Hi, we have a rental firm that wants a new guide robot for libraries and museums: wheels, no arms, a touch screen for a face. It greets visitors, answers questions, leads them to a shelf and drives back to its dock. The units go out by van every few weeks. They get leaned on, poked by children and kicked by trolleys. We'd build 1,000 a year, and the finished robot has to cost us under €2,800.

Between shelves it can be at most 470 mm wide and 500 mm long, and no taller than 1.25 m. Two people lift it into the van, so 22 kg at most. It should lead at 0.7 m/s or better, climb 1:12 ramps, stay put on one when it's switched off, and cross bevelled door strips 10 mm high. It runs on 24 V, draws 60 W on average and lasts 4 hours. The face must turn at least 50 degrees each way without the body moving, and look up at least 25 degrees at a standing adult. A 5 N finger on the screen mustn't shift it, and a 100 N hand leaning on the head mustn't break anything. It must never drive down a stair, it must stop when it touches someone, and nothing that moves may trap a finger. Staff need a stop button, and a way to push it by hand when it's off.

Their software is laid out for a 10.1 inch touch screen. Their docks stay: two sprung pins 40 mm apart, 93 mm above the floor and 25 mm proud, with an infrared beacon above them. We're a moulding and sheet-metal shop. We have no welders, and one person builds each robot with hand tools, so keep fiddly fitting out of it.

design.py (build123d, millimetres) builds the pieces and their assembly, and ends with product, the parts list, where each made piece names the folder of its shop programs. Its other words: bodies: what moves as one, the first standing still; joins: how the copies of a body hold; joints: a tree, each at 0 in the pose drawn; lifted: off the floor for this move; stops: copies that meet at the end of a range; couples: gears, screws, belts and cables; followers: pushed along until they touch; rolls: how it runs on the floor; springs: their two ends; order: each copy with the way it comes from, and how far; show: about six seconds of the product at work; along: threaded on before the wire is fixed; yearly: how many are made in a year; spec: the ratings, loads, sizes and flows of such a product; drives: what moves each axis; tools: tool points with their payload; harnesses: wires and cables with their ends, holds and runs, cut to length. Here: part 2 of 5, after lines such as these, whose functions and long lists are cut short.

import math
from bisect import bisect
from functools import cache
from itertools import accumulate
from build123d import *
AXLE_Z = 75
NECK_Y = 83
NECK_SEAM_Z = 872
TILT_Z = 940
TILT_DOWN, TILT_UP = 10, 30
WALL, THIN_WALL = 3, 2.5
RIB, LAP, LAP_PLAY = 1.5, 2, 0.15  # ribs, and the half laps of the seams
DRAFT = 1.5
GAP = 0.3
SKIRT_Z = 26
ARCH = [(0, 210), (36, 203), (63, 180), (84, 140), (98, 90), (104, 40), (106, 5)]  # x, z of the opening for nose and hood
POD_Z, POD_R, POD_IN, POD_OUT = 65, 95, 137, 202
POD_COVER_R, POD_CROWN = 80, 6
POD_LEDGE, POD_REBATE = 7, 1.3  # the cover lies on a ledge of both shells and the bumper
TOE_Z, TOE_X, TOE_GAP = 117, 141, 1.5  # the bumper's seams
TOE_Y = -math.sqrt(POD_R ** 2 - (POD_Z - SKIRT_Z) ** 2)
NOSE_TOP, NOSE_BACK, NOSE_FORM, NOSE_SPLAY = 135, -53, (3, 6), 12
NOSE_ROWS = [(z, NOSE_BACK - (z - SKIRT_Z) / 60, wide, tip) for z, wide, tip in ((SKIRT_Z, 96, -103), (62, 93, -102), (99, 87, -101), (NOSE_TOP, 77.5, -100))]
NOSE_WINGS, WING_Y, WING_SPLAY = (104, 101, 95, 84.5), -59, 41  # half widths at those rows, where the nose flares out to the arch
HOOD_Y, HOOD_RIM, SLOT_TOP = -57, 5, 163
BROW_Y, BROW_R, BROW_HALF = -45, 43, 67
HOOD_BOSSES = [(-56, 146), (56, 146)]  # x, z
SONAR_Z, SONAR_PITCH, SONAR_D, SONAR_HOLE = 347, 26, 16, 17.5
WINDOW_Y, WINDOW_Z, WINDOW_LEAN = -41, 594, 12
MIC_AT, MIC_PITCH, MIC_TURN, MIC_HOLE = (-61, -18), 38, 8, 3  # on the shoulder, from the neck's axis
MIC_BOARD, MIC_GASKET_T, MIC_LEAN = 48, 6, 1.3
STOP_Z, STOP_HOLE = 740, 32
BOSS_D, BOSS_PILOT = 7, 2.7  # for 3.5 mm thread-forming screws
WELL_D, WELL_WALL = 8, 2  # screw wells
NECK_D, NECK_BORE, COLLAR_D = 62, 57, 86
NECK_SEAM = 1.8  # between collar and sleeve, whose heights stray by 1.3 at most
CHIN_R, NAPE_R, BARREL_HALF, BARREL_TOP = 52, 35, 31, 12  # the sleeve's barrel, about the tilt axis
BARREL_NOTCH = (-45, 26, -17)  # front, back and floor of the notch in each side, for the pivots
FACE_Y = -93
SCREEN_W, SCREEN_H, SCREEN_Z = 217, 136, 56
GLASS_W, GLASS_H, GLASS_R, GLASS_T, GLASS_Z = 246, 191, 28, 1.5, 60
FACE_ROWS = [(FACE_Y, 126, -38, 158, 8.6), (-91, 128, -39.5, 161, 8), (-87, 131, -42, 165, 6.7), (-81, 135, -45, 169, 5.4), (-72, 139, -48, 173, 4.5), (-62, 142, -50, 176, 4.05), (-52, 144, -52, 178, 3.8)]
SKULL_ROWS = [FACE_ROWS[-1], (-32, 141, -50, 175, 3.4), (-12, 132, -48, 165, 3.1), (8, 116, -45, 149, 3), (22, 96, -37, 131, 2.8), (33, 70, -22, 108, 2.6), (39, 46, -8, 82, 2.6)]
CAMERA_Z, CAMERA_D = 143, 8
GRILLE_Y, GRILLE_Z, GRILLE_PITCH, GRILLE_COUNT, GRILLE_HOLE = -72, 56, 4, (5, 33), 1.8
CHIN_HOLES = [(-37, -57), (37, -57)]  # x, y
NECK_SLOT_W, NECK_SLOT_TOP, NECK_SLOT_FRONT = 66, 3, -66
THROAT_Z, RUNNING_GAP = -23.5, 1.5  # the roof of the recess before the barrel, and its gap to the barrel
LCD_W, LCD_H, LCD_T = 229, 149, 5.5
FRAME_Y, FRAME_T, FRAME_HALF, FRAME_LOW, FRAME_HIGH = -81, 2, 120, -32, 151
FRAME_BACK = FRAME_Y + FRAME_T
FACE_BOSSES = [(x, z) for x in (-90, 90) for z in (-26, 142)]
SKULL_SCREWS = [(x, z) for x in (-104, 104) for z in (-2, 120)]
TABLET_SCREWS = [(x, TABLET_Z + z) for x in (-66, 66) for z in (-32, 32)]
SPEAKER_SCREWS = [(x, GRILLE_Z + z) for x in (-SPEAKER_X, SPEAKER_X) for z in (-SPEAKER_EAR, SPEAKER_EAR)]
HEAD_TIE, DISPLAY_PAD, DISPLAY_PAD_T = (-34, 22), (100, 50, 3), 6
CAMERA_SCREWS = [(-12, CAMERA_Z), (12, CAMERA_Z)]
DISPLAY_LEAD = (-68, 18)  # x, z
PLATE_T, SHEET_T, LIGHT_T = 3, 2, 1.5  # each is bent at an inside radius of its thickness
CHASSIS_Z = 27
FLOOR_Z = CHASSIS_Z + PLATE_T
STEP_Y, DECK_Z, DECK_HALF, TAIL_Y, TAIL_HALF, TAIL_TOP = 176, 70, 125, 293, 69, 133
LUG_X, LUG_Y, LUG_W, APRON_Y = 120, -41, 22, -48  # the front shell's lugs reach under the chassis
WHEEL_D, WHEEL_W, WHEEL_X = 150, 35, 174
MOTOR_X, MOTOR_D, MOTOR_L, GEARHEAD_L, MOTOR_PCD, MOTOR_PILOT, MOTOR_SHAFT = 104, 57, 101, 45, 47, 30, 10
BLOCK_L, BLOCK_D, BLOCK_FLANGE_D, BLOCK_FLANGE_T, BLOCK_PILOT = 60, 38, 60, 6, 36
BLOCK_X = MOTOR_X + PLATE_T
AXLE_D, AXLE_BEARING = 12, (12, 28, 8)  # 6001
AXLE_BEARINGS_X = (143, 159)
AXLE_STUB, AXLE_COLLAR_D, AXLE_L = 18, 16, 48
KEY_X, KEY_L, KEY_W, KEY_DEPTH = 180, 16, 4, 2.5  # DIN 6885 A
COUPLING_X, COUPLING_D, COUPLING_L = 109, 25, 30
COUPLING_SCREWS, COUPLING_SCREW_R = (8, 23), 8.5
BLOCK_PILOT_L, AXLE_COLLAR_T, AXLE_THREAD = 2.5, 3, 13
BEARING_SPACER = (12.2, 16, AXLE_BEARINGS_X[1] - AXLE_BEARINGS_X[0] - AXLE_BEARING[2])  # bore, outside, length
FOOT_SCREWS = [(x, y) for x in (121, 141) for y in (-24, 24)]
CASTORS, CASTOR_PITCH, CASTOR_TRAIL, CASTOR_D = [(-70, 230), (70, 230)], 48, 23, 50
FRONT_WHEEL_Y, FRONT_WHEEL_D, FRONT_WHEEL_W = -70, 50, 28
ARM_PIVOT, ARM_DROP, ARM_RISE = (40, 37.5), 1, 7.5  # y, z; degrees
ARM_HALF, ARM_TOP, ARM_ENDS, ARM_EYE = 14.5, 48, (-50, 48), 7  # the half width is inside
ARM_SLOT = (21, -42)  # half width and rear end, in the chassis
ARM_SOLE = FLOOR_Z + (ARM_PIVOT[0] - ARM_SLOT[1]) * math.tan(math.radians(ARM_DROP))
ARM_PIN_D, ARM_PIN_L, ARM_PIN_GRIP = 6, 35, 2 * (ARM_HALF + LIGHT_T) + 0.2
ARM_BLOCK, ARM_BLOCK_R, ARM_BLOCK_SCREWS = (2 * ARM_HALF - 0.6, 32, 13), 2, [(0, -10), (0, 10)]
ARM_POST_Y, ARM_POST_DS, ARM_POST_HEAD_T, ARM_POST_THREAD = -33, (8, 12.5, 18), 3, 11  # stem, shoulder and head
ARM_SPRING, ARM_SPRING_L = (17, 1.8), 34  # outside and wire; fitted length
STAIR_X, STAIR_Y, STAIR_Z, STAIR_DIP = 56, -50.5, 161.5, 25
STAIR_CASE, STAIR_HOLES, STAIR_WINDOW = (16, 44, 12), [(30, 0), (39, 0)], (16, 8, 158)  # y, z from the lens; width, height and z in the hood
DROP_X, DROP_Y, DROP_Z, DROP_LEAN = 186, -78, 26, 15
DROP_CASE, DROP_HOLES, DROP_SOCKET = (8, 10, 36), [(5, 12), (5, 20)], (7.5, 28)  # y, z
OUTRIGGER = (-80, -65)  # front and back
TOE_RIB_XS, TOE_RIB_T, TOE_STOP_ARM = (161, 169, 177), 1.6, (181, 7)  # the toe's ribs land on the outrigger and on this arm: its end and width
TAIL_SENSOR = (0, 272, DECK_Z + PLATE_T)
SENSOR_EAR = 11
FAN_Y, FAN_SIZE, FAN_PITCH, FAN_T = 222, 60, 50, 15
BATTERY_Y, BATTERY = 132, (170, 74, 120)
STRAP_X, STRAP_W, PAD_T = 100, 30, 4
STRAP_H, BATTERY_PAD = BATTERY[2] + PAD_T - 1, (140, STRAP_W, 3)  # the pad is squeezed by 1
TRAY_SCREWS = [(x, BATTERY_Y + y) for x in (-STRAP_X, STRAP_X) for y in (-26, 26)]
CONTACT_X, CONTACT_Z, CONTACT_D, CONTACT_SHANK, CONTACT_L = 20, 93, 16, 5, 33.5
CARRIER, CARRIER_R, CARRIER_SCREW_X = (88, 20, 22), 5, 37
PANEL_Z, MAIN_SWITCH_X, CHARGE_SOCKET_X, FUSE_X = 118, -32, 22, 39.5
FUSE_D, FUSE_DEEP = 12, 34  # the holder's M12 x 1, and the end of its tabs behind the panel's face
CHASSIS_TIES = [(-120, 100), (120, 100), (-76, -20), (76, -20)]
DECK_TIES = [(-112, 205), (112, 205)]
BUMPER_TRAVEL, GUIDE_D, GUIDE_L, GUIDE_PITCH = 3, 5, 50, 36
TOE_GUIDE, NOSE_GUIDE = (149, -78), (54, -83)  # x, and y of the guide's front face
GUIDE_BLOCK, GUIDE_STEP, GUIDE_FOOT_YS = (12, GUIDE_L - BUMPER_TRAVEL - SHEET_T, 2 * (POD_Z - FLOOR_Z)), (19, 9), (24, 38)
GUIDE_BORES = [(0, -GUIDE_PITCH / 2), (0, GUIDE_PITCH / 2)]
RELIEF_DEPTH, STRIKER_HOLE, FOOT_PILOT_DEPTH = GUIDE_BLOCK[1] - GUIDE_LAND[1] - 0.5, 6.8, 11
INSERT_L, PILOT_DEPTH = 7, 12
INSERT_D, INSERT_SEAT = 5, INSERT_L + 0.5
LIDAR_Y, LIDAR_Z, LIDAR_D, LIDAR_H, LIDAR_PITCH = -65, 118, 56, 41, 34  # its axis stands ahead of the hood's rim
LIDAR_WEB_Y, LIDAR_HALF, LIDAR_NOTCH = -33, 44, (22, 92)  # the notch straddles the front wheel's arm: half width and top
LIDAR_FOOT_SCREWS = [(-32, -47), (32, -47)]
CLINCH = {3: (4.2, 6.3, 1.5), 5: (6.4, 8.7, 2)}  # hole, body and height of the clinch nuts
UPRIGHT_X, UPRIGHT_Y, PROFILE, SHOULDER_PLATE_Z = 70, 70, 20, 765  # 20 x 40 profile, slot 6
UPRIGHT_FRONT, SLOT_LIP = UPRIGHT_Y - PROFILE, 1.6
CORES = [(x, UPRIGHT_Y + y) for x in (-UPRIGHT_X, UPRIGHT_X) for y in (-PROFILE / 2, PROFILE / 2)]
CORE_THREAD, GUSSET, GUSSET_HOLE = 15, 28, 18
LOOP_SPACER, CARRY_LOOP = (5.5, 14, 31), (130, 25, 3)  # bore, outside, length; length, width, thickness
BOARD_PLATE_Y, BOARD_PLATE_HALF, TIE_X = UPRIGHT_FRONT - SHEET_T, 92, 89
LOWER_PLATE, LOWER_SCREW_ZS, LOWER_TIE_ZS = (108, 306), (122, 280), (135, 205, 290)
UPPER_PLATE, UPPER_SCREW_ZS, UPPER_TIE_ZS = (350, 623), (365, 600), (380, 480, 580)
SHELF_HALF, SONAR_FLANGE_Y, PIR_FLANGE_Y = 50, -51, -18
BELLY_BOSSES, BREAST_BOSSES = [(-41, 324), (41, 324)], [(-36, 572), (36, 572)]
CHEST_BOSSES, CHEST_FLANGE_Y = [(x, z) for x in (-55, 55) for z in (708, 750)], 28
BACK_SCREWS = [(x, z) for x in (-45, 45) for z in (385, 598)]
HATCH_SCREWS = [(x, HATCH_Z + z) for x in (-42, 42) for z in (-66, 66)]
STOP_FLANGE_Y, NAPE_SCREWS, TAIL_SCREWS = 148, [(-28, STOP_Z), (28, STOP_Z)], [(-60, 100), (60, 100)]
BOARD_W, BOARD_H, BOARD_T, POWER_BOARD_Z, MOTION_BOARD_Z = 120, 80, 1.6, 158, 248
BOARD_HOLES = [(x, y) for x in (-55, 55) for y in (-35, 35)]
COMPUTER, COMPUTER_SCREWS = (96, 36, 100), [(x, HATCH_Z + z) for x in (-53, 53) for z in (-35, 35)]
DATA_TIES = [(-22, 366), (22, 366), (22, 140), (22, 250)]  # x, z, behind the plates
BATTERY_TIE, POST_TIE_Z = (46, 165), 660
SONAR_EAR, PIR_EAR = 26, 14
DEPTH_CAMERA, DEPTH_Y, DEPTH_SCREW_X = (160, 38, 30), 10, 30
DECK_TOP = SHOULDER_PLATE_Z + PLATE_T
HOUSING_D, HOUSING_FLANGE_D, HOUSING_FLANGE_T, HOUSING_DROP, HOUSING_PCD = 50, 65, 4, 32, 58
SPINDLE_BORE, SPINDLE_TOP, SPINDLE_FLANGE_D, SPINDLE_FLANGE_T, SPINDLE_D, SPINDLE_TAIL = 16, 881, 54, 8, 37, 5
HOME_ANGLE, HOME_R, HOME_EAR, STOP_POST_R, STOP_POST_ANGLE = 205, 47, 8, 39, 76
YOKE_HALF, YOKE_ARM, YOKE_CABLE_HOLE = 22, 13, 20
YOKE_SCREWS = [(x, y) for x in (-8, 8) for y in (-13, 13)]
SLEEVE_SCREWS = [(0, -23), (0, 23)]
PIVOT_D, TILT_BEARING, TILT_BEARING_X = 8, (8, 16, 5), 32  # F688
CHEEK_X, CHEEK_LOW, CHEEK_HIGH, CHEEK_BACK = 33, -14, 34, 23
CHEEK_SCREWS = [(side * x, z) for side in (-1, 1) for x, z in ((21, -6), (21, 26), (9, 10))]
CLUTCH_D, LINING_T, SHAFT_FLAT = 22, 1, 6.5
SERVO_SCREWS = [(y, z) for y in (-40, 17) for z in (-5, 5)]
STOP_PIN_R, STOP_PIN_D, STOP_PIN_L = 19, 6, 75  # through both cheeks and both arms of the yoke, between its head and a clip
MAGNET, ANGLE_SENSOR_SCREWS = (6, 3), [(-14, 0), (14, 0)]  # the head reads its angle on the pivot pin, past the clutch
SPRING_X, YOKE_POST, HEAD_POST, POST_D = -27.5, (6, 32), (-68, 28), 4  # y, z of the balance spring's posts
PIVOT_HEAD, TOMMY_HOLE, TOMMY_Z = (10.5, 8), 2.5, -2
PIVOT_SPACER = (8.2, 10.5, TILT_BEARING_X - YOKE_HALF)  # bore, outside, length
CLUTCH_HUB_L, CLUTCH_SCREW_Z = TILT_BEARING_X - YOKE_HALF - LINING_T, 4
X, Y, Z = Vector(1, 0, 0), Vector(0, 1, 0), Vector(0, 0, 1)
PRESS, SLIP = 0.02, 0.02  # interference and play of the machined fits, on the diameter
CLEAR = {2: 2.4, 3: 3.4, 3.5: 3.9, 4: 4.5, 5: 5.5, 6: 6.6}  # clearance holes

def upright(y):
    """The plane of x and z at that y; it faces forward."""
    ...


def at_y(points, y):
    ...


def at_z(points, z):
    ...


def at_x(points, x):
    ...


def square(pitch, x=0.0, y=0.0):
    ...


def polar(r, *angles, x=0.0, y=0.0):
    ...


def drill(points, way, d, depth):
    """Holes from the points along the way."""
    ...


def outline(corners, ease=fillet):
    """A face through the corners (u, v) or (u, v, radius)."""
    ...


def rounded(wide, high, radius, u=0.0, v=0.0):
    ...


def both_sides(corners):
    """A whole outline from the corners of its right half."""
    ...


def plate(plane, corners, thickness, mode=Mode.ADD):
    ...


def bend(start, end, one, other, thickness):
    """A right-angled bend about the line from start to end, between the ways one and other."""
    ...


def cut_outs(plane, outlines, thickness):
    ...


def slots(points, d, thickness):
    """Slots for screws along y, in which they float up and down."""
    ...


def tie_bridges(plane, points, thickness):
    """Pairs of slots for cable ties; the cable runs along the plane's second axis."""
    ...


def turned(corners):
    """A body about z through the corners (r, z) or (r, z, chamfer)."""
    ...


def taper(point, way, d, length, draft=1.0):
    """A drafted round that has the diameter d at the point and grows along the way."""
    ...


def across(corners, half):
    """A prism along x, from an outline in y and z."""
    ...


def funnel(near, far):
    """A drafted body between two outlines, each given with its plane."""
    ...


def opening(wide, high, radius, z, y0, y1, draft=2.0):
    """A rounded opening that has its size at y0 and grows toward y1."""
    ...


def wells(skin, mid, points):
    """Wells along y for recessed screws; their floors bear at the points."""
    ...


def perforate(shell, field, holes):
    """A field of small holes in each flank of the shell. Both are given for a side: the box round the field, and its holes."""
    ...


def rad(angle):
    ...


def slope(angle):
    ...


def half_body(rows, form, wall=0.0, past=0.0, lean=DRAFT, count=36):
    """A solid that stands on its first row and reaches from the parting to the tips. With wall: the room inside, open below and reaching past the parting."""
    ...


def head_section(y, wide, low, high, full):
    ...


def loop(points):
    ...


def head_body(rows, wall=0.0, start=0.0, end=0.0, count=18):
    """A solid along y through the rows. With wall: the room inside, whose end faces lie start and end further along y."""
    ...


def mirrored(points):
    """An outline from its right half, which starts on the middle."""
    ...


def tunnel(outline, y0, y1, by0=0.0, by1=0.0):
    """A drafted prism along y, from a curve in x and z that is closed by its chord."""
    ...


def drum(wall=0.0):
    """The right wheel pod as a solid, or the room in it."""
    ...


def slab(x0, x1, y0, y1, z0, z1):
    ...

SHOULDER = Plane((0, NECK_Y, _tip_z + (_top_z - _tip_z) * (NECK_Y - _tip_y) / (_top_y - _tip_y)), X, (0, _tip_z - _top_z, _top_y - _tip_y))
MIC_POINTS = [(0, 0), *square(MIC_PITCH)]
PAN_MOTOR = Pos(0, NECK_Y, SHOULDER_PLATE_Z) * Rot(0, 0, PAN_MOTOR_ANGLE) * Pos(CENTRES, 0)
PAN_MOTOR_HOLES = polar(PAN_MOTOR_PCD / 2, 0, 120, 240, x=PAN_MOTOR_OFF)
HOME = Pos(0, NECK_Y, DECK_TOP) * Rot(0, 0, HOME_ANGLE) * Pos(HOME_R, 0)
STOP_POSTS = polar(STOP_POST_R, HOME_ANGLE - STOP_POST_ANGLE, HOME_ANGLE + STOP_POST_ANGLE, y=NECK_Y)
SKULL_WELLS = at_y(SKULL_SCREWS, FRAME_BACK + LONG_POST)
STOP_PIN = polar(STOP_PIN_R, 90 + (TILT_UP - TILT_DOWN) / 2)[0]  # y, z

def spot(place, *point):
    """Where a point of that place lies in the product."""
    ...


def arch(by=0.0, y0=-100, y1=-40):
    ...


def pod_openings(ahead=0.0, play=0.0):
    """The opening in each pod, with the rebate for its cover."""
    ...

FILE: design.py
def cover_dome(wall=0.0):
    """The room under the cover's skin, or under a face that far inside it."""
    r = POD_COVER_R - GAP - wall
    with BuildPart() as dome:
        with BuildSketch(Plane.XZ):
            with BuildLine():
                TangentArc((0, POD_CROWN - wall), (r, -0.85 * wall), tangent=(1, 0))
                Polyline((r, -0.85 * wall), (r + 0.3, -10), (0, -10), (0, POD_CROWN - wall))
            make_face()
        revolve(axis=Axis.Z)
    return dome.part


def make_pod_cover():
    """Domed along z and ribbed; a push presses its rim on to the ledge."""
    r, seat, sole = POD_COVER_R, 0.05 - POD_REBATE, SKIRT_Z - POD_Z
    heel = (r - POD_LEDGE, seat - POD_LEDGE * slope(2 * DRAFT))
    with BuildPart() as cover:
        add(cover_dome())
        with BuildSketch(Plane.XZ):
            with BuildLine():
                TangentArc((0, POD_CROWN - THIN_WALL), heel, tangent=(1, 0))
                Polyline(heel, (r, seat), (r + 1, -11), (0, -11), (0, POD_CROWN - THIN_WALL))
            make_face()
        revolve(axis=Axis.Z, mode=Mode.SUBTRACT)
        for v in (sole + 4, 0, -sole - 4):
            long = 2 * math.sqrt((heel[0] - 3) ** 2 - v ** 2)
            add(funnel(*[(Plane.XY.offset(z), rounded(long + t, t, 0.4, 0, v)) for z, t in ((-4, RIB - 0.3), (POD_CROWN, RIB + 0.1))]) & cover_dome(THIN_WALL / 2))
        add(slab(-100, 100, -100, sole, -10, 10), mode=Mode.SUBTRACT)
    return cover.part


def guide_seats(x, y):
    """Where the two guide screws of the guide at x and y stand on their bumper."""
    return [(x, y - BUMPER_TRAVEL, POD_Z + z) for _, z in GUIDE_BORES]


def guide_bosses(x, y, mid, floor):
    """Two bosses for the guide screws and one for the spring; all three stop on the guide."""
    ends = guide_seats(x, y) + [(x, y - BUMPER_TRAVEL, POD_Z)]
    add([taper(p, -Y, 9.6, 20) & mid for p in ends])
    add([taper(p, -Y, 4.8, 20, -1) & floor for p in ends], mode=Mode.SUBTRACT)


def toe_notch():
    return funnel(*[(upright(y), rounded(20, high, 1, POD_OUT + 6, 45)) for y, high in ((-87, 2.4), (-67, 3))])


def toe_ribs():
    """Upright ribs behind the toe's face; at the end of the stroke both ends of each land on steel."""
    edge = OUTRIGGER[0] - BUMPER_TRAVEL
    return [funnel(*[(upright(y), [c[:2] for c in rounded(TOE_RIB_T + (edge - y) * slope(1.2), POD_R, 0, x, POD_Z)]) for y in (edge, -POD_R)]) for x in TOE_RIB_XS]


@cache
def bumper_blank():
    with BuildPart(mode=Mode.PRIVATE) as bumper:
        add(drum() & funnel(*[(upright(y), [(TOE_X + TOE_GAP + less, SKIRT_Z + less), (250, SKIRT_Z + less), (250, TOE_Z - TOE_GAP - less), (TOE_X + TOE_GAP + less, TOE_Z - TOE_GAP - less)])
                              for y, less in ((TOE_Y - 20, -0.4), (TOE_Y + 40, 0.8))]))
        add([drum(WALL) - toe_ribs(), pod_openings(BUMPER_TRAVEL, 0.2)[1], toe_notch()], mode=Mode.SUBTRACT)
        guide_bosses(*TOE_GUIDE, drum(WALL / 2), drum(WALL - 0.7))
    return bumper.part


def make_right_bumper():
    with BuildPart() as bumper:
        add(bumper_blank())
        drill(guide_seats(*TOE_GUIDE), -Y, INSERT_D, INSERT_SEAT)
    return bumper.part


def make_left_bumper():
    with BuildPart() as bumper:
        add(make_right_bumper())
        mirror(about=Plane.YZ, mode=Mode.REPLACE)
    return bumper.part


def nose_body(wall=0.0):
    """The snout and its wings; top and sole are drafted toward the front. With wall: the room inside."""
    fall, back = 60 * slope(1), NOSE_BACK + wall
    sole, top = SKIRT_Z + 0.1 - wall, NOSE_TOP - 0.2 - wall
    drafted = across([(NOSE_BACK + 5, sole), (NOSE_BACK + 5, top), (NOSE_BACK - 55, top - fall), (NOSE_BACK - 55, sole + fall)], 150)
    knee, run = WING_Y + wall * slope(WING_SPLAY / 2), 25 - wall
    wings = [Wire.make_polygon(at_z(both_sides([(wide - wall, back), (wide - wall - 0.2, knee), (wide - wall - run * slope(WING_SPLAY), knee - run)]), z - wall * (z == SKIRT_Z)))
             for (z, *_), wide in zip(NOSE_ROWS, NOSE_WINGS)]
    with BuildPart() as body:
        add(half_body(NOSE_ROWS, NOSE_FORM, wall, -1, NOSE_SPLAY, 6) & drafted)
        if not wall:
            fillet(body.faces().sort_by(Axis.Z)[-1].edges().sort_by(Axis.Y)[0], 2)
        add(Solid.make_loft(wings) & drafted)
    return body.part


def lidar_notch():
    r = LIDAR_D / 2 + 0.8
    front = LIDAR_Y - BUMPER_TRAVEL - r
    return Solid.extrude(Plane.XY.offset(NOSE_TOP - 5) * outline(both_sides([(r - 0.4, front, r - 0.5), (r + 1, 0)])), Z * 8)


def nose_blank():
    with BuildPart(mode=Mode.PRIVATE) as nose:
        add(nose_body())
        add([nose_body(THIN_WALL), lidar_notch()], mode=Mode.SUBTRACT)
        for side in (-1, 1):
            guide_bosses(side * NOSE_GUIDE[0], NOSE_GUIDE[1], nose_body(THIN_WALL / 2), nose_body(THIN_WALL - 0.5))
    return nose.part


NOSE_SEATS = [p for side in (-1, 1) for p in guide_seats(side * NOSE_GUIDE[0], NOSE_GUIDE[1])]


def make_nose():
    """The foremost piece, and so the middle bumper."""
    with BuildPart() as nose:
        add(nose_blank())
        drill(NOSE_SEATS, -Y, INSERT_D, INSERT_SEAT)
    return nose.part


def spheroid(half, r, y, z):
    """An ellipse turned about a line along x."""
    with BuildPart() as body:
        with BuildSketch():
            Ellipse(half, r)
            split(bisect_by=Plane.XZ, keep=Keep.BOTTOM)
        revolve(axis=Axis.X)
    return Pos(0, y, z) * body.part.solid()


def below_ceiling(up=0.0):
    return Pos(0, HOOD_Y, SLOT_TOP + up) * Rot(-DRAFT, 0, 0) * slab(-150, 150, -80, 80, -80, 0)


def niche(by=0.0):
    """The recess behind the lidar; its middle lies ahead of the hood, for draft."""
    return Solid.make_cylinder(LIDAR_D / 2 + 6 + by, 80, Plane((0, LIDAR_Y - 3, NOSE_TOP - 20), -Y, Z)) & below_ceiling(by)


def brow(wall=0.0):
    return spheroid(BROW_HALF - wall, BROW_R - wall, BROW_Y, SLOT_TOP - 2) - below_ceiling(wall)


def make_lidar_hood():
    back = HOOD_Y + THIN_WALL
    with BuildPart() as hood:
        add([arch(-GAP, HOOD_Y, back), tunnel(mirrored(ARCH), HOOD_Y - HOOD_RIM, HOOD_Y + 1, -GAP - 0.3, -GAP - 0.1)])
        add(tunnel(mirrored(ARCH), HOOD_Y - HOOD_RIM, HOOD_Y, -1.8, -HOOD_RIM), mode=Mode.SUBTRACT)  # the rim's bevel
        add(brow() & slab(-100, 100, -120, HOOD_Y + 1, 0, 300))
        add(niche(THIN_WALL) & slab(-100, 100, HOOD_Y + 1, 0, 0, 300))
        add([brow(THIN_WALL), niche(), slab(-150, 150, -120, 0, 0, NOSE_TOP + 2 * GAP)], mode=Mode.SUBTRACT)
        wide, high, z = STAIR_WINDOW
        add([Pos(side * STAIR_X, 0) * opening(wide, high, 2, z, HOOD_Y, back, 3) for side in (-1, 1)], mode=Mode.SUBTRACT)
        ends = at_y(HOOD_BOSSES, LIDAR_WEB_Y)
        add([taper(p, -Y, BOSS_D, LIDAR_WEB_Y - back + 1) for p in ends])
        add([taper(p, -Y, BOSS_PILOT + 0.1, LIDAR_WEB_Y - back, -0.7) for p in ends], mode=Mode.SUBTRACT)
    return hood.part


def make_collar():
    """About the neck's axis, from the shoulder."""
    seat, top = Plane((0, 0, 0), X, SHOULDER.z_dir), NECK_SEAM_Z - SHOULDER.origin.Z
    with BuildPart() as collar:
        with BuildSketch(seat):
            Circle(COLLAR_D / 2)
        with BuildSketch(Plane((0, 0, 1.2), X, seat.z_dir)):
            Circle(COLLAR_D / 2 - 0.3)
        for rise, r in ((2, NECK_D / 2 + 3.5), (2.8, NECK_D / 2 + 1.2), (5, NECK_D / 2 - 0.8)):
            with BuildSketch(Plane((0, 0, rise), X, seat.z_dir)):
                Ellipse(r, r / seat.z_dir.Z)
        loft(ruled=True)
        add(split(taper((0, 0, top), -Z, NECK_D - 0.4, top + 17), seat.offset(0.5), mode=Mode.PRIVATE))
        spigot = split(taper((0, 0, -16), Z, NECK_D - 0.6, 30), seat.offset(0.5), Keep.BOTTOM, mode=Mode.PRIVATE)
        add(split(spigot, seat.offset(-WALL), mode=Mode.PRIVATE))
        add(taper((0, 0, top), -Z, NECK_BORE - 0.4, top + 19, 0.6), mode=Mode.SUBTRACT)
        drill([(0, 0, top)], Z, NECK_D + 2 * NECK_SEAM, 10)
    return collar.part


def barrel(wall=0.0):
    """Chin and nape, round about the tilt axis. With wall: the room inside, which runs straight up from where they turn in again."""
    halves = []
    for way, r in ((-1, CHIN_R), (1, NAPE_R)):
        rim = math.sqrt(r ** 2 - BARREL_TOP ** 2) - 0.75 * wall
        corners = [(0, wall - r), (0, BARREL_TOP), (way * rim, BARREL_TOP)]
        if wall:
            corners.append((way * (rim - 0.4), -math.sqrt((r - wall) ** 2 - (rim - 0.4) ** 2)))
        with BuildPart() as half:
            with BuildSketch(Plane.YZ):
                with BuildLine():
                    Polyline(*corners)
                    RadiusArc(corners[-1], corners[0], way * (r - wall))
                make_face()
            extrude(amount=NECK_D, both=True)
            plate(upright(CHIN_R), both_sides([(BARREL_HALF - wall + z * slope(1), z) for z in (-60, 60)]), 3 * CHIN_R, Mode.INTERSECT)
            if not wall:
                fillet(half.edges().filter_by(GeomType.LINE, reverse=True), 4)
        halves.append(half.part)
    return halves[0] + halves[1]


def barrel_notch():
    front, back, floor = BARREL_NOTCH
    return across([(front, floor, 3), (back, floor, 3), (back + 0.6, BARREL_TOP + 5), (front - 0.6, BARREL_TOP + 5)], NECK_D)


def make_neck_sleeve():
    """About the tilt axis. Both ends of the head's slot run round the barrel at a gap that no finger enters and that never changes."""
    foot, lug, nape = NECK_SEAM_Z + NECK_SEAM - TILT_Z, SPINDLE_TOP - TILT_Z, BARREL_NOTCH[2] + 3.5
    with BuildPart() as sleeve:
        add([taper((0, 0, foot), Z, NECK_D - 0.4, nape - foot), barrel()])
        add([taper((0, 0, lug), Z, NECK_BORE, nape - lug + 1), taper((0, 0, lug), -Z, NECK_BORE, lug - foot)], mode=Mode.SUBTRACT)
        add([barrel(THIN_WALL), barrel_notch()], mode=Mode.SUBTRACT)
        with BuildSketch(Plane.XY.offset(lug)):
            Circle(NECK_BORE / 2 + 1)
            Rectangle(NECK_D, 38, mode=Mode.SUBTRACT)
        extrude(amount=WELL_WALL)
        drill(at_z(SLEEVE_SCREWS, lug), Z, CLEAR[3], WELL_WALL)
    return sleeve.part


def head_seam(*steps):
    """A body through the section of the head's seam. Each step: how far behind the seam, and how far in from the skin."""
    y, wide, low, high, full = FACE_ROWS[-1]
    return Solid.make_loft([loop(head_section(y + behind, wide - by, low + by, high - by, full)) for behind, by in steps], ruled=True)


def throat(y0, y1, by=0.0, draft=0.6):
    """The recess under the face that lies before the barrel; it has its size at the seam."""
    sizes = [(y, by + (y - FACE_ROWS[-1][0]) * slope(draft)) for y in (y0, y1)]
    return funnel(*[(upright(y), both_sides([(NECK_SLOT_W / 2 - 0.5 + more, -70), (NECK_SLOT_W / 2 - 0.5 + more, THROAT_Z + more)])) for y, more in sizes])


def throat_walls():
    """Roof and sides of that recess; the sides reach into the skull, beside the barrel."""
    seam, _, low, _, _ = FACE_ROWS[-1]
    front, roof_end, tip = FACE_Y + GLASS_T + THIN_WALL / 2, -math.sqrt((CHIN_R + RUNNING_GAP) ** 2 - (THROAT_Z + RIB) ** 2), -20
    sole = [(front, low + 14), (-83, low + 9.6), (-72, low + 5.4), (seam - 1, low + 2), (seam, low + 3.1), (tip, low + 6.4), (tip, low + 9)]
    with BuildPart() as walls:
        add(throat(front, tip, RIB + 0.3, -0.6) - throat(front, tip))
        plate(Plane.YZ.offset(-NECK_SLOT_W), [(front, 0), *sole, (roof_end + 4, THROAT_Z - 1), (roof_end, THROAT_Z - 0.5), (roof_end, 0)], 2 * NECK_SLOT_W, Mode.INTERSECT)
    return walls.part


def face_room():
    return head_body(FACE_ROWS, THIN_WALL, GLASS_T + THIN_WALL, 1)


def grille_field(side):
    half_y, half_z = (count * GRILLE_PITCH / 2 - 0.5 for count in GRILLE_COUNT)
    return slab(side * 120, side * 200, GRILLE_Y - half_y, GRILLE_Y + half_y, GRILLE_Z - half_z, GRILLE_Z + half_z)


def grille(side, d=GRILLE_HOLE):
    ys, zs = ([(k - (count - 1) / 2) * GRILLE_PITCH for k in range(count)] for count in GRILLE_COUNT)
    return [taper((side * 128, GRILLE_Y + y, GRILLE_Z + z - k % 2 * GRILLE_PITCH / 2), X * side, d - 0.3, 17) for k, y in enumerate(ys) for z in zs[k % 2:]]


def face_blank():
    ledge = FACE_Y + GLASS_T + THIN_WALL
    with BuildPart(mode=Mode.PRIVATE) as shell:
        add(head_body(FACE_ROWS))
        add(face_room(), mode=Mode.SUBTRACT)
        add(head_seam((-10, 2.6), (-0.3, 1.2), (LAP, 1.55)) - head_seam((-11, 2.8), (LAP + 1, 2.65)))  # the tongue
        add(throat(NECK_SLOT_FRONT, 0, 0.2), mode=Mode.SUBTRACT)
        add(throat_walls())
        plate(upright(FACE_Y + GLASS_T), rounded(GLASS_W + 0.5, GLASS_H + 0.5, GLASS_R + 0.25, 0, GLASS_Z), GLASS_T + 1, Mode.SUBTRACT)
        plate(upright(ledge + 1), rounded(LCD_W + 2.4, LCD_H + 2.4, 1.5, 0, SCREEN_Z), 5, Mode.SUBTRACT)
        drill([(0, FACE_Y, CAMERA_Z)], Y, CAMERA_D + 1, 5)
        ends = at_y(FACE_BOSSES, FRAME_Y)
        add([taper(p, -Y, 6, FRAME_Y - ledge + 1, 1) for p in ends])
        add([taper(p, -Y, 2.3, FRAME_Y - ledge + 1.1, -0.7) for p in ends], mode=Mode.SUBTRACT)
    return shell.part


def make_face_shell():
    with BuildPart() as shell:
        add(face_blank())
        drill(at_z(CHIN_HOLES, -45), -Z, MIC_HOLE, 20)
        perforate(shell.part, grille_field, grille)
    return shell.part


def skull_room():
    return head_body(SKULL_ROWS, THIN_WALL, -1, -THIN_WALL)


def neck_slot(by=0.0):
    return opening(NECK_SLOT_W - 1 + 2 * by, 120, 2, NECK_SLOT_TOP - 61, SKULL_ROWS[0][0] - 2, 45, 0.6)


def make_skull_shell():
    mid = head_body(SKULL_ROWS, THIN_WALL / 2, -1, -THIN_WALL / 2)
    ribs = across([(40, -14), (-8, -31), (-20, -54), (40, -54)], NECK_SLOT_W)
    with BuildPart() as shell:
        add(skin := head_body(SKULL_ROWS))
        add(skull_room(), mode=Mode.SUBTRACT)
        add(head_seam((-1, 1.1 - LAP_PLAY), (LAP + GAP, 1.6 - LAP_PLAY)), mode=Mode.SUBTRACT)  # the rebate
        add(neck_slot(RIB) & ribs & mid)  # they close the slot's sides up to the barrel
        add(neck_slot(), mode=Mode.SUBTRACT)
        wells(skin, mid, SKULL_WELLS)
    return shell.part


# ======== Sheet metal
def ears(x, y, pitch=SENSOR_EAR):
    return [(x - pitch, y), (x + pitch, y)]


CASTOR_SCREWS = [p for castor in CASTORS for p in square(CASTOR_PITCH, *castor)]
GUSSET_SCREWS = ears(0, UPRIGHT_FRONT - GUSSET_HOLE, UPRIGHT_X)
GUIDE_SCREWS = [(side * x, y + back) for side in (-1, 1) for x, y in (TOE_GUIDE, NOSE_GUIDE) for back in GUIDE_FOOT_YS]
DROP_SENSOR = Pos(0, DROP_Y, DROP_Z) * Rot(DROP_LEAN, 0, 0)
STAIR_SENSOR = Pos(0, STAIR_Y, STAIR_Z) * Rot(STAIR_DIP, 0, 0)
STAIR_EAR_X = STAIR_X + STAIR_CASE[0] / 2
ARM_PINS = [ARM_PIVOT, (FRONT_WHEEL_Y, FRONT_WHEEL_D / 2)]
BLOCK_SCREWS = [(x, ARM_PIVOT[0] + y) for x, y in ARM_BLOCK_SCREWS]
BOARD_SCREWS = [(x, z + y) for z in (POWER_BOARD_Z, MOTION_BOARD_Z) for x, y in BOARD_HOLES]
MOTOR_HOLES = polar(MOTOR_PCD / 2, 45, 135, 225, 315)
HOUSING_HOLES = polar(HOUSING_PCD / 2, 0, 90, 180, 270)


def make_chassis():
    t, low, deck = PLATE_T, Plane.XY.offset(CHASSIS_Z), Plane.XY.offset(DECK_Z)
    edge, (front, back), knee = WHEEL_X - WHEEL_W / 2 - 2.5, OUTRIGGER, DROP_X - 2 * t
    with BuildPart() as chassis:
        plate(low, both_sides([(*ARM_SLOT, 1.5), (ARM_SLOT[0], -96, 3), (42, -96, 20), (72, -86, 12), (86, APRON_Y, 4), (TOE_X - 6, APRON_Y, 4), (TOE_X + 1, -58, 4), (TOE_X + 2, -70, 2), (edge - 2, front, 2), (knee, front), (knee, back),
                               (edge, back, 2), (edge, 130, 30), (145, STEP_Y - 2 * t, 5), (DECK_HALF, STEP_Y - 2 * t, 1.5), (DECK_HALF, STEP_Y - t)]), t)
        for side in (-1, 1):  # ears for the drop sensors
            bend((side * knee, front, FLOOR_Z + t), (side * knee, back, FLOOR_Z + t), -Z, X * side, t)
            plate(Plane.YZ.offset(side * (DROP_X - t / 2) - t / 2), [(front, FLOOR_Z + t), (back, FLOOR_Z + t), (back - 8.5, 50.5, 2), (front - 3.5, 50.5, 2), (front - 3, 40, 2)], t)
            drill([spot(DROP_SENSOR, side * DROP_X, *p) for p in DROP_HOLES], X * -side, 3, t)
        bend((-DECK_HALF, STEP_Y - t, FLOOR_Z + t), (DECK_HALF, STEP_Y - t, FLOOR_Z + t), -Z, Y, t)
        plate(upright(STEP_Y + t), both_sides([(DECK_HALF, FLOOR_Z + t), (DECK_HALF, DECK_Z - t)]), t)
        bend((-DECK_HALF, STEP_Y + 2 * t, DECK_Z - t), (DECK_HALF, STEP_Y + 2 * t, DECK_Z - t), -Y, Z, t)
        plate(deck, both_sides([(DECK_HALF, STEP_Y + 2 * t), (DECK_HALF, 235, 20), (92, TAIL_Y - 3 * t, 10), (TAIL_HALF, TAIL_Y - 3 * t, 2), (TAIL_HALF, TAIL_Y - t)]), t)
        bend((-TAIL_HALF, TAIL_Y - t, DECK_Z + 2 * t), (TAIL_HALF, TAIL_Y - t, DECK_Z + 2 * t), -Z, Y, t)
        tail = upright(TAIL_Y + t)
        plate(tail, both_sides([(TAIL_HALF, DECK_Z + 2 * t), (TAIL_HALF, TAIL_TOP, 12)]), t)
        drill(at_z([(side * x, y) for side in (-1, 1) for x, y in FOOT_SCREWS] + CORES + GUSSET_SCREWS + LIDAR_FOOT_SCREWS + [(0, ARM_POST_Y)], CHASSIS_Z), Z, CLEAR[5], t)
        drill(at_z(TRAY_SCREWS + ears(0, BATTERY_Y, STRAP_X), CHASSIS_Z) + at_z(square(FAN_PITCH, 0, FAN_Y), DECK_Z), Z, 3, t)
        drill(at_z(GUIDE_SCREWS + BLOCK_SCREWS, CHASSIS_Z), Z, CLEAR[3.5], t)
        drill(at_z(CASTOR_SCREWS, DECK_Z), Z, CLEAR[6], t)
        drill(at_z(ears(0, LUG_Y, LUG_X), CHASSIS_Z), Z, 4, t)
        drill([TAIL_SENSOR], -Z, 11, t)
        drill(at_z(ears(*TAIL_SENSOR[:2]), DECK_Z), Z, 3, t)
        cut_outs(deck, [rounded(4.5, 2 * math.sqrt(28 ** 2 - (8 * k) ** 2), 2, 8 * k, FAN_Y) for k in range(-3, 4)], t)  # the fan's grille
        tie_bridges(low, CHASSIS_TIES, t)
        tie_bridges(deck, DECK_TIES, t)
        drill(at_y(ears(0, CONTACT_Z, CARRIER_SCREW_X), TAIL_Y), Y, CLEAR[3.5], t)
        drill(at_y(ears(0, CONTACT_Z, CONTACT_X), TAIL_Y), Y, 15, t)
        plate(tail, [c[:2] for c in rounded(19.2, 12.9, 0, MAIN_SWITCH_X, PANEL_Z)], t, Mode.SUBTRACT)  # rocker switch
        drill([(CHARGE_SOCKET_X, TAIL_Y, PANEL_Z)], Y, 8, t)  # M8 x 1 for the charge socket
        drill([(FUSE_X, TAIL_Y, PANEL_Z)], Y, FUSE_D + 0.2, t)
        drill([(0, TAIL_Y, PANEL_Z)], Y, 11, t)
        drill(at_y(ears(0, PANEL_Z) + TAIL_SCREWS, TAIL_Y), Y, 3, t)
    return chassis.part


def make_drive_bracket():
    t, half = PLATE_T, 31
    with BuildPart() as bracket:
        plate(Plane.YZ.offset(MOTOR_X), both_sides([(half, FLOOR_Z + 2 * t), (half, AXLE_Z + half, 20)]), t)
        bend((MOTOR_X + 2 * t, -half, FLOOR_Z + 2 * t), (MOTOR_X + 2 * t, half, FLOOR_Z + 2 * t), -X, -Z, t)
        plate(Plane.XY.offset(FLOOR_Z), [(MOTOR_X + 2 * t, -half), (150, -half, 5), (150, half, 5), (MOTOR_X + 2 * t, half)], t)
        drill([(MOTOR_X, 0, AXLE_Z)], X, BLOCK_PILOT + 0.3, t)
        drill([(MOTOR_X, y, AXLE_Z + z) for y, z in MOTOR_HOLES], X, CLEAR[4], t)
        drill(at_z(FOOT_SCREWS, FLOOR_Z), Z, CLEAR[5], t)
    return bracket.part

def make_lidar_bracket():
    t, half, root, (notch, notch_top) = SHEET_T, LIDAR_HALF, LIDAR_WEB_Y - SHEET_T, LIDAR_NOTCH
    edge, low, high, heel = STAIR_EAR_X - t, HOOD_BOSSES[1][1] - 10, HOOD_BOSSES[1][1] + 10, LIDAR_WEB_Y + 2 * t
    _, last_y, last_z = spot(STAIR_SENSOR, 0, *STAIR_HOLES[-1])
    with BuildPart() as bracket:
        plate(upright(LIDAR_WEB_Y + t), both_sides([(notch, notch_top, 6), (notch, FLOOR_Z + 2 * t), (half, FLOOR_Z + 2 * t), (half, 90), (edge, 98), (edge, high), (half + 4, high, 4),
                                                    (half + 4, LIDAR_Z - 4 * t, 1.5), (half, LIDAR_Z - 4 * t, 1.5), (half, LIDAR_Z - 2 * t)]), t)
        for side in (-1, 1):  # feet, and ears for the stair sensors
            bend((side * notch, root, FLOOR_Z + 2 * t), (side * half, root, FLOOR_Z + 2 * t), Y, -Z, t)
            plate(Plane.XY.offset(FLOOR_Z), [(side * notch, root), (side * half, root), (side * half, -55, 3), (side * notch, -55, 3)], t)
            bend((side * edge, heel, low), (side * edge, heel, high), -Y, X * side, t)
            plate(Plane.YZ.offset(side * (STAIR_EAR_X + t / 2) - t / 2), [(heel, low), (heel + 10, low, 4), (last_y + 6, high, 4), (last_y + 6, last_z + 6, 4), (heel, last_z + 2, 3)], t)
            drill([spot(STAIR_SENSOR, side * STAIR_EAR_X, *p) for p in STAIR_HOLES], X * side, 3.2, t)
        bend((-half, root, LIDAR_Z - 2 * t), (half, root, LIDAR_Z - 2 * t), Y, Z, t)
        plate(Plane.XY.offset(LIDAR_Z - t), both_sides([(half, root), (half, -90, 4)]), t)
        drill(at_z(LIDAR_FOOT_SCREWS, FLOOR_Z), Z, CLINCH[5][0], t)
        drill(at_z(square(LIDAR_PITCH, 0, LIDAR_Y), LIDAR_Z), -Z, CLEAR[3], t)
        drill(at_y(HOOD_BOSSES, LIDAR_WEB_Y), Y, CLEAR[3.5], t)
    return bracket.part


def make_battery_tray():
    t, half, side = LIGHT_T, STRAP_X + 8, BATTERY[1] / 2
    with BuildPart() as tray:
        plate(Plane.XY, both_sides([(half, -side), (half, side)]), t)
        for way in (-1, 1):
            bend((-half, way * side, 2 * t), (half, way * side, 2 * t), -Z, Y * way, t)
            plate(upright(way * (side + 1.5 * t) + t / 2), both_sides([(half, 2 * t), (half, 24, 5)]), t)
        drill([(x, y - BATTERY_Y, 0) for x, y in TRAY_SCREWS + ears(0, BATTERY_Y, STRAP_X)], Z, CLEAR[3], t)
    return tray.part


def make_battery_strap():
    t, half, side, top = LIGHT_T, STRAP_W / 2, BATTERY[0] / 2 + 0.5, STRAP_H
    with BuildPart() as strap:
        plate(Plane.XY.offset(top), both_sides([(side - t, -half), (side - t, half)]), t)
        for way in (-1, 1):
            bend((way * (side - t), -half, top - t), (way * (side - t), half, top - t), Z, X * way, t)
            add(slab(way * side, way * (side + t), -half, half, 2 * t, top - t))
            bend((way * (side + 2 * t), -half, 2 * t), (way * (side + 2 * t), half, 2 * t), -Z, X * -way, t)
            plate(Plane.XY, [(way * (side + 2 * t), -half), (way * (STRAP_X + 8), -half, 4), (way * (STRAP_X + 8), half, 4), (way * (side + 2 * t), half)], t)
        drill(at_z(ears(0, 0, STRAP_X), 0), Z, CLEAR[3], t)
    return strap.part


def board_plate(heights, sole, screw_zs, tie_zs, flange_y, flange_end):
    """A plate on the front of the uprights, folded forward into a shelf with a flange. Its legs stand on the piece below and set its height."""
    t, (low, top), half = SHEET_T, heights, SHELF_HALF
    up = flange_end > top
    leg = [(UPRIGHT_X - 7, low, 2), (UPRIGHT_X - 7, sole, 1), (UPRIGHT_X + 7, sole, 1), (UPRIGHT_X + 7, low, 2)]
    plate(upright(UPRIGHT_FRONT), both_sides([*leg, (BOARD_PLATE_HALF, low, 5), (BOARD_PLATE_HALF, top - 4 * t, 3), (half, top - 4 * t, 1.5), (half, top - 2 * t)]), t)
    bend((-half, BOARD_PLATE_Y - t, top - 2 * t), (half, BOARD_PLATE_Y - t, top - 2 * t), Y, Z, t)
    add(slab(-half, half, flange_y + 2 * t, BOARD_PLATE_Y - t, top - t, top))
    root = top + t if up else top - 2 * t
    bend((-half, flange_y + 2 * t, root), (half, flange_y + 2 * t, root), -Y, -Z if up else Z, t)
    plate(upright(flange_y + t), both_sides([(half, root), (half, flange_end, 5)]), t)
    drill(at_y([p for z in screw_zs for p in ears(0, z, UPRIGHT_X)], BOARD_PLATE_Y), Y, CLEAR[5], t)
    cut_outs(upright(UPRIGHT_FRONT), [rounded(4, 7, 1, *p) for z in tie_zs for p in ears(0, z, TIE_X - 5)], t)
    tie_bridges(upright(UPRIGHT_FRONT), [(x, z) for x, z in [*DATA_TIES, BATTERY_TIE] if low < z < top], t)


def make_lower_shelf():
    with BuildPart() as shelf:
        board_plate(LOWER_PLATE, FLOOR_Z + GUSSET, LOWER_SCREW_ZS, LOWER_TIE_ZS, SONAR_FLANGE_Y, SONAR_Z + 8)
        drill(at_y(BOARD_SCREWS, BOARD_PLATE_Y) + at_y(ears(0, SONAR_Z, SONAR_EAR), SONAR_FLANGE_Y), Y, CLEAR[3], SHEET_T)
        slots(at_y(BELLY_BOSSES, SONAR_FLANGE_Y), CLEAR[3.5], SHEET_T)
    return shelf.part


def make_upper_shelf():
    with BuildPart() as shelf:
        board_plate(UPPER_PLATE, LOWER_PLATE[1] - 4 * SHEET_T, UPPER_SCREW_ZS, UPPER_TIE_ZS, PIR_FLANGE_Y, BREAST_BOSSES[0][1] - 8)
        drill(at_y(COMPUTER_SCREWS, BOARD_PLATE_Y), Y, CLINCH[3][0], SHEET_T)
        drill(at_y(BACK_SCREWS + HATCH_SCREWS, BOARD_PLATE_Y) + at_y(ears(0, WINDOW_Z, PIR_EAR), PIR_FLANGE_Y), Y, CLEAR[3], SHEET_T)
        slots(at_y(BREAST_BOSSES, PIR_FLANGE_Y), CLEAR[3.5], SHEET_T)
        drill(at_y(BREAST_BOSSES, BOARD_PLATE_Y), Y, 14, SHEET_T)  # for the screwdriver
        drill(at_z(ears(0, DEPTH_Y, DEPTH_SCREW_X), UPPER_PLATE[1]), -Z, CLEAR[3], SHEET_T)
    return shelf.part


def make_shoulder_plate():
    t, z, front, back = PLATE_T, SHOULDER_PLATE_Z, CHEST_FLANGE_Y + 2 * PLATE_T, STOP_FLANGE_Y - PLATE_T
    edge, leg_x, leg_z, nape = UPRIGHT_X + PROFILE / 2, *CHEST_BOSSES[2], NAPE_SCREWS[1][0] + 8
    with BuildPart() as deck:
        plate(Plane.XY.offset(z), both_sides([(leg_x + 8, front), (leg_x + 8, UPRIGHT_FRONT - 2, 3), (edge, UPRIGHT_FRONT - 2, 3), (edge, 115, 10), (nape, back - 6, 3), (nape, back)]), t)
        bend((-leg_x - 8, front, z - t), (leg_x + 8, front, z - t), Z, -Y, t)
        plate(upright(CHEST_FLANGE_Y + t), both_sides([(leg_x + 8, z - t), (leg_x + 8, leg_z - 8, 4), (leg_x - 12, leg_z - 8, 4), (leg_x - 12, z - 18, 6)]), t)
        bend((-nape, back, z - t), (nape, back, z - t), Z, Y, t)
        plate(upright(STOP_FLANGE_Y + t), both_sides([(nape, z - t), (nape, STOP_Z - 14, 8)]), t)
        drill([(0, NECK_Y, z)], Z, HOUSING_D + 0.2, t)
        drill(at_z(CORES + STOP_POSTS, z), Z, CLEAR[5], t)
        drill([spot(PAN_MOTOR, 0, 0)], Z, 12.3, t)
        drill([spot(PAN_MOTOR, *p) for p in PAN_MOTOR_HOLES], Z, CLEAR[3], t)
        drill(at_z([(x, NECK_Y + y) for x, y in HOUSING_HOLES], DECK_TOP) + [spot(HOME, 3, side * HOME_EAR) for side in (-1, 1)], -Z, 3, t)
        drill(at_y(CHEST_BOSSES, CHEST_FLANGE_Y), Y, CLEAR[3.5], t)
        drill([(0, STOP_FLANGE_Y, STOP_Z)], Y, 16.2, t)
        drill(at_y(NAPE_SCREWS, STOP_FLANGE_Y), Y, 3, t)
    return deck.part


def make_yoke_arm():
    """About the tilt axis; its foot stands on the spindle, beside the cables."""
    t, low, flat, half, swing = PLATE_T, SPINDLE_TOP - TILT_Z, YOKE_HALF - 2 * PLATE_T, YOKE_ARM, (TILT_UP + TILT_DOWN) / 2 + 1
    foot, web = [(3, half + 5, 2), (flat - 3, half + 5, 2), (flat - 3, half, 1.5), (flat, half)], Plane.YZ.offset(YOKE_HALF - t)
    with BuildPart() as arm:
        plate(Plane.XY.offset(low), foot + [(c[0], -c[1], *c[2:]) for c in foot[::-1]], t)
        bend((flat, -half, low + 2 * t), (flat, half, low + 2 * t), -Z, X, t)
        plate(web, both_sides([(half, low + 2 * t), (half, YOKE_POST[1] + 7, 7)]), t)
        drill([(0, 0, low)], Z, YOKE_CABLE_HOLE, t)
        drill(at_z(YOKE_SCREWS, low), Z, CLEAR[3], t)
        drill([(YOKE_HALF, 0, 0)], -X, PIVOT_D, t)
        drill(at_x(ears(0, YOKE_POST[1], YOKE_POST[0]), YOKE_HALF), -X, POST_D, t)
        with BuildSketch(web):  # the stop pin runs in here
            with BuildLine(mode=Mode.PRIVATE) as track:
                CenterArc((0, 0), STOP_PIN_R, 90 - swing, 2 * swing)
            SlotArc(track.edge(), STOP_PIN_D + 0.8)
        extrude(amount=t, mode=Mode.SUBTRACT)
    return arm.part


def cheek(side):
    """Screwed to the head frame; it reaches back to a tilt bearing."""
    t, root = PLATE_T, FRAME_BACK + 2 * PLATE_T
    plate(upright(FRAME_BACK + t), [(side * 2, CHEEK_LOW, 3), (side * (CHEEK_X - t), CHEEK_LOW), (side * (CHEEK_X - t), CHEEK_HIGH), (side * 2, CHEEK_HIGH, 3)], t)
    bend((side * (CHEEK_X - t), root, CHEEK_LOW), (side * (CHEEK_X - t), root, CHEEK_HIGH), -Y, X * side, t)
    plate(Plane.YZ.offset(side * (CHEEK_X + t / 2) - t / 2), [(root, CHEEK_LOW), (CHEEK_BACK, CHEEK_LOW, 6), (CHEEK_BACK, 23, 10), (-50, CHEEK_HIGH, 10), (root, CHEEK_HIGH)], t)
    drill([(0, 0, 0)], X * side, TILT_BEARING[1] - PRESS / 2, CHEEK_X + t)
    drill(at_x([STOP_PIN], 0), X * side, STOP_PIN_D + 0.1, CHEEK_X + t)
    drill(at_y(CHEEK_SCREWS, FRAME_BACK), Y, 3, t)


def make_left_cheek():
    with BuildPart() as bracket:
        cheek(-1)
        drill(at_x([HEAD_POST], -CHEEK_X), -X, POST_D, PLATE_T)
        drill(at_x(ANGLE_SENSOR_SCREWS, -CHEEK_X), -X, CLEAR[3], PLATE_T)
    return bracket.part


def make_right_cheek():
    with BuildPart() as bracket:
        cheek(1)
        drill(at_x(SERVO_SCREWS, CHEEK_X), X, CLEAR[3], PLATE_T)
        tie_bridges(Plane((CHEEK_X, *HEAD_TIE), Y + Z, X), [(0, 0)], PLATE_T)
    return bracket.part


def make_head_frame():
    face = upright(FRAME_BACK)
    with BuildPart() as frame:
        plate(face, both_sides([(NECK_SLOT_W / 2 + 4, THROAT_Z + 3.5, 1), (NECK_SLOT_W / 2 + 4, FRAME_LOW, 2), (FRAME_HALF, FRAME_LOW, 24), (FRAME_HALF, FRAME_HIGH, 24)]), FRAME_T)
        for x, z in ears(0, DISPLAY_LEAD[1], DISPLAY_LEAD[0]):
            plate(face, rounded(46, 56, 8, x, z), FRAME_T, Mode.SUBTRACT)
        drill(at_y(FACE_BOSSES + CHEEK_SCREWS + SKULL_SCREWS + TABLET_SCREWS + SPEAKER_SCREWS, FRAME_Y), Y, CLEAR[3], FRAME_T)
        drill(at_y(CAMERA_SCREWS, FRAME_Y), Y, 2, FRAME_T)
        drill([(0, FRAME_Y, CAMERA_Z)], Y, CAMERA_D + 1, FRAME_T)
    return frame.part


def make_clutch_plate():
    with BuildPart() as disc:
        with BuildSketch():
            Circle(CLUTCH_D / 2)
            with BuildSketch(mode=Mode.SUBTRACT):
                Circle(PIVOT_D / 2 + 0.1)
                with Locations((SHAFT_FLAT + 0.1, 0)):
                    Rectangle(PIVOT_D, PIVOT_D, mode=Mode.SUBTRACT)
        extrude(amount=PLATE_T)
    return disc.part


def make_bumper_striker():
    """Lies under the heads of both guide screws; the bumper's spring draws it on to the switch."""
    with BuildPart() as striker:
        plate(Plane.XY, rounded(GUIDE_BLOCK[0], GUIDE_PITCH + 12, 3), SHEET_T)
        drill(at_z(GUIDE_BORES, 0), Z, STRIKER_HOLE, SHEET_T)
    return striker.part


def make_toe_stop():
    """Lies on a toe's guide, either way up, and reaches across in front of the tyre."""
    (x, y), (wide, long, _), (tip, arm) = TOE_GUIDE, GUIDE_BLOCK, TOE_STOP_ARM
    front = OUTRIGGER[0] - y
    with BuildPart() as stop:
        plate(Plane.XY.offset(-PLATE_T / 2), [(-wide / 2, front + 6, 2), (2, front, 2), (tip - x, front, 1), (tip - x, front + arm, 2), (wide / 2, front + arm, 2),
                                              (wide / 2, long, 2), (-wide / 2, long, 2)], PLATE_T)
        drill([(0, back, -PLATE_T / 2) for back in GUIDE_FOOT_YS], Z, CLEAR[3.5], PLATE_T)
    return stop.part


def make_wheel_arm():
    """A channel, open below. Its flanges land on the chassis when the wheel hangs free."""
    t, (front, back), eye, hub_z = LIGHT_T, ARM_ENDS, ARM_EYE, FRONT_WHEEL_D / 2
    flat, root, knee = ARM_HALF - t, ARM_TOP - 2 * t, ARM_SLOT[1] - 5
    flange = [(back, root), (front, root), (front, root - 2 * t, 1), (FRONT_WHEEL_Y - eye, hub_z + eye, 5), (FRONT_WHEEL_Y - eye, hub_z - eye, 6),
              (FRONT_WHEEL_Y + eye, hub_z - eye, 6), (knee, ARM_SOLE, 4), (back, ARM_SOLE, 5)]
    with BuildPart() as arm:
        plate(Plane.XY.offset(ARM_TOP - t), both_sides([(flat, front), (flat, back)]), t)
        for side in (-1, 1):
            bend((side * flat, front, root), (side * flat, back, root), Z, X * side, t)
            plate(Plane.YZ.offset(side * (ARM_HALF + t / 2) - t / 2), flange, t)
        drill(at_x(ARM_PINS, -ARM_HALF - t), X, ARM_PIN_D + 0.1, 2 * (ARM_HALF + t))
        cut_outs(Plane.XY.offset(ARM_TOP - t), [rounded(ARM_POST_DS[0] + 1, ARM_POST_DS[0] + 4, 4.3, 0, ARM_POST_Y - 1)], t)
    return arm.part


# ======== Foam
def make_battery_pad():
    with BuildPart() as pad:
        plate(Plane.XY, rounded(*BATTERY_PAD), PAD_T)
    return pad.part


def make_display_pad():
    with BuildPart() as pad:
        plate(Plane.XY, rounded(*DISPLAY_PAD), DISPLAY_PAD_T)
    return pad.part


def make_microphone_gasket():
    with BuildPart() as gasket:
        plate(Plane.XY, rounded(MIC_BOARD, MIC_BOARD, 5), MIC_GASKET_T)
        drill(at_z(MIC_POINTS, 0), Z, 4.5, MIC_GASKET_T)
    return gasket.part


# ======== Sawn, turned and milled pieces
def upright_section():
    half = PROFILE / 2
    groove = both_sides([(3.1, half + 1), (3.1, half - SLOT_LIP), (5.6, half - SLOT_LIP), (5.6, 6.7), (2.4, 3.5)])
    with BuildSketch(mode=Mode.PRIVATE) as section:
        RectangleRounded(PROFILE, 2 * PROFILE, 1.5)
        for y, turns in ((half, (0, 90, 270)), (-half, (90, 180, 270))):
            add([Pos(0, y) * Rot(0, 0, turn) * outline(groove) for turn in turns], mode=Mode.SUBTRACT)
        add(outline(both_sides([(3, -5.6), (8, -1.2), (8, 1.2), (3, 5.6)])), mode=Mode.SUBTRACT)
        with Locations((0, -half), (0, half)):
            Circle(2.1, mode=Mode.SUBTRACT)
    return section.face()


def make_upright():
    length = SHOULDER_PLATE_Z - FLOOR_Z
    with BuildPart() as post:
        extrude(upright_section(), amount=length)
        drill([(0, y, z) for y in (-PROFILE / 2, PROFILE / 2) for z in (0, length - CORE_THREAD)], Z, 5, CORE_THREAD)
    return post.part


def make_bearing_block():
    """From the face that bears on the drive bracket, outward."""
    seat, inner, outer = (AXLE_BEARING[1] - PRESS) / 2, AXLE_BEARINGS_X[0] - BLOCK_X, AXLE_BEARINGS_X[1] - BLOCK_X
    with BuildPart() as block:
        turned([(MOTOR_PILOT / 2, -BLOCK_PILOT_L, 0.5), (BLOCK_PILOT / 2, -BLOCK_PILOT_L, 0.5), (BLOCK_PILOT / 2, 0), (BLOCK_FLANGE_D / 2, 0, 0.5), (BLOCK_FLANGE_D / 2, BLOCK_FLANGE_T, 0.5),
                (BLOCK_D / 2, BLOCK_FLANGE_T), (BLOCK_D / 2, BLOCK_L, 0.5), (seat, BLOCK_L, 0.5), (seat, outer), (seat - 2, outer), (seat - 2, inner + AXLE_BEARING[2]),
                (seat, inner + AXLE_BEARING[2]), (seat, inner), (MOTOR_PILOT / 2, inner - 2)])
        drill(at_z(MOTOR_HOLES, 0), Z, CLEAR[4], BLOCK_FLANGE_T)
        drill([(0, COUPLING_SCREW_R, COUPLING_X + z - BLOCK_X) for z in COUPLING_SCREWS], -X, 6, BLOCK_D)  # for the coupling's key
    return block.part


def make_axle():
    """From the collar's face, outward."""
    with BuildPart() as axle:
        turned([(0, -AXLE_STUB), (MOTOR_SHAFT / 2, -AXLE_STUB, 0.5), (MOTOR_SHAFT / 2, -AXLE_COLLAR_T), (AXLE_COLLAR_D / 2, -AXLE_COLLAR_T, 0.3), (AXLE_COLLAR_D / 2, 0, 0.3),
                ((AXLE_D - SLIP) / 2, 0), ((AXLE_D - SLIP) / 2, AXLE_L, 0.5), (0, AXLE_L)])
        drill([(0, 0, AXLE_L)], -Z, 4.2, AXLE_THREAD + 4)
        drill([(0, 0, AXLE_L)], -Z, 5, AXLE_THREAD)
        with BuildSketch(Plane.YZ.offset(AXLE_D / 2 - KEY_DEPTH)):
            with Locations((0, KEY_X - AXLE_BEARINGS_X[0])):
                SlotOverall(KEY_L, KEY_W, rotation=90)
        extrude(amount=KEY_W, mode=Mode.SUBTRACT)
    return axle.part


def spacer(bore, d, length):
    with BuildPart() as ring:
        turned([(bore / 2, 0), (d / 2, 0), (d / 2, length, 0.3), (bore / 2, length)])
    return ring.part


def make_bearing_spacer():
    return spacer(*BEARING_SPACER)


def make_pivot_spacer():
    return spacer(*PIVOT_SPACER)


def make_loop_spacer():
    """Passes through the rear shell, so that the shell carries nothing."""
    return spacer(*LOOP_SPACER)


def make_clutch_hub():
    """From its friction face; a set screw holds it on the shaft's flat without play."""
    bore, nose = PIVOT_D / 2, PIVOT_HEAD[0] / 2
    with BuildPart() as hub:
        turned([(bore, 0), (CLUTCH_D / 2, 0), (CLUTCH_D / 2, CLUTCH_HUB_L - 1, 0.3), (nose, CLUTCH_HUB_L - 1), (nose, CLUTCH_HUB_L), (bore, CLUTCH_HUB_L)])
        drill([(0, 0, CLUTCH_SCREW_Z)], X, 4, CLUTCH_D)
    return hub.part


def make_arm_block():
    """The plain bearing of the front wheel's arm."""
    wide, long, high = ARM_BLOCK
    with BuildPart() as block:
        plate(Plane.XY, rounded(wide, long, ARM_BLOCK_R), high)
        drill(at_z(ARM_BLOCK_SCREWS, 0), Z, BOSS_PILOT, high)
        drill([(-wide / 2, 0, ARM_PIVOT[1] - FLOOR_Z)], X, ARM_PIN_D + 0.1, wide)
    return block.part


def make_arm_post():
    """Stands on the chassis. Its head holds the arm's spring down, and its shoulder ends the arm's rise."""
    (stem, shoulder, head), seat = (d / 2 for d in ARM_POST_DS), ARM_TOP + ARM_SPRING_L - FLOOR_Z
    y, z = ARM_PIVOT
    stop = z - FLOOR_Z + (ARM_TOP - z) / math.cos(rad(ARM_RISE)) + (y - ARM_POST_Y + shoulder) * slope(ARM_RISE)
    with BuildPart() as post:
        turned([(0, 0), (stem, 0, 0.3), (stem, stop), (shoulder, stop), (shoulder, seat), (head, seat), (head, seat + ARM_POST_HEAD_T), (0, seat + ARM_POST_HEAD_T)])
        drill([(0, 0, 0)], Z, 4.2, ARM_POST_THREAD + 4)
        drill([(0, 0, 0)], Z, 5, ARM_POST_THREAD)
    return post.part


def make_charge_contact():
    with BuildPart() as contact:
        turned([(0, -2), (CONTACT_D / 2, -2, 0.5), (CONTACT_D / 2, 0), (CONTACT_SHANK / 2, 0), (CONTACT_SHANK / 2, CARRIER[2] - 3, 0.3), (2, CARRIER[2] - 3), (2, CONTACT_L, 0.5), (0, CONTACT_L)])
    return contact.part


def make_contact_carrier():
    with BuildPart() as carrier:
        plate(Plane.XY, rounded(*CARRIER[:2], CARRIER_R), CARRIER[2])
        with Locations(*at_z(ears(0, 0, CONTACT_X), CARRIER[2])):
            CounterSinkHole(CONTACT_SHANK / 2 + 0.1, CONTACT_SHANK / 2 + 0.6, counter_sink_angle=90)
        drill(at_z(ears(0, 0, CARRIER_SCREW_X), 0), Z, BOSS_PILOT, PILOT_DEPTH)
    return carrier.part
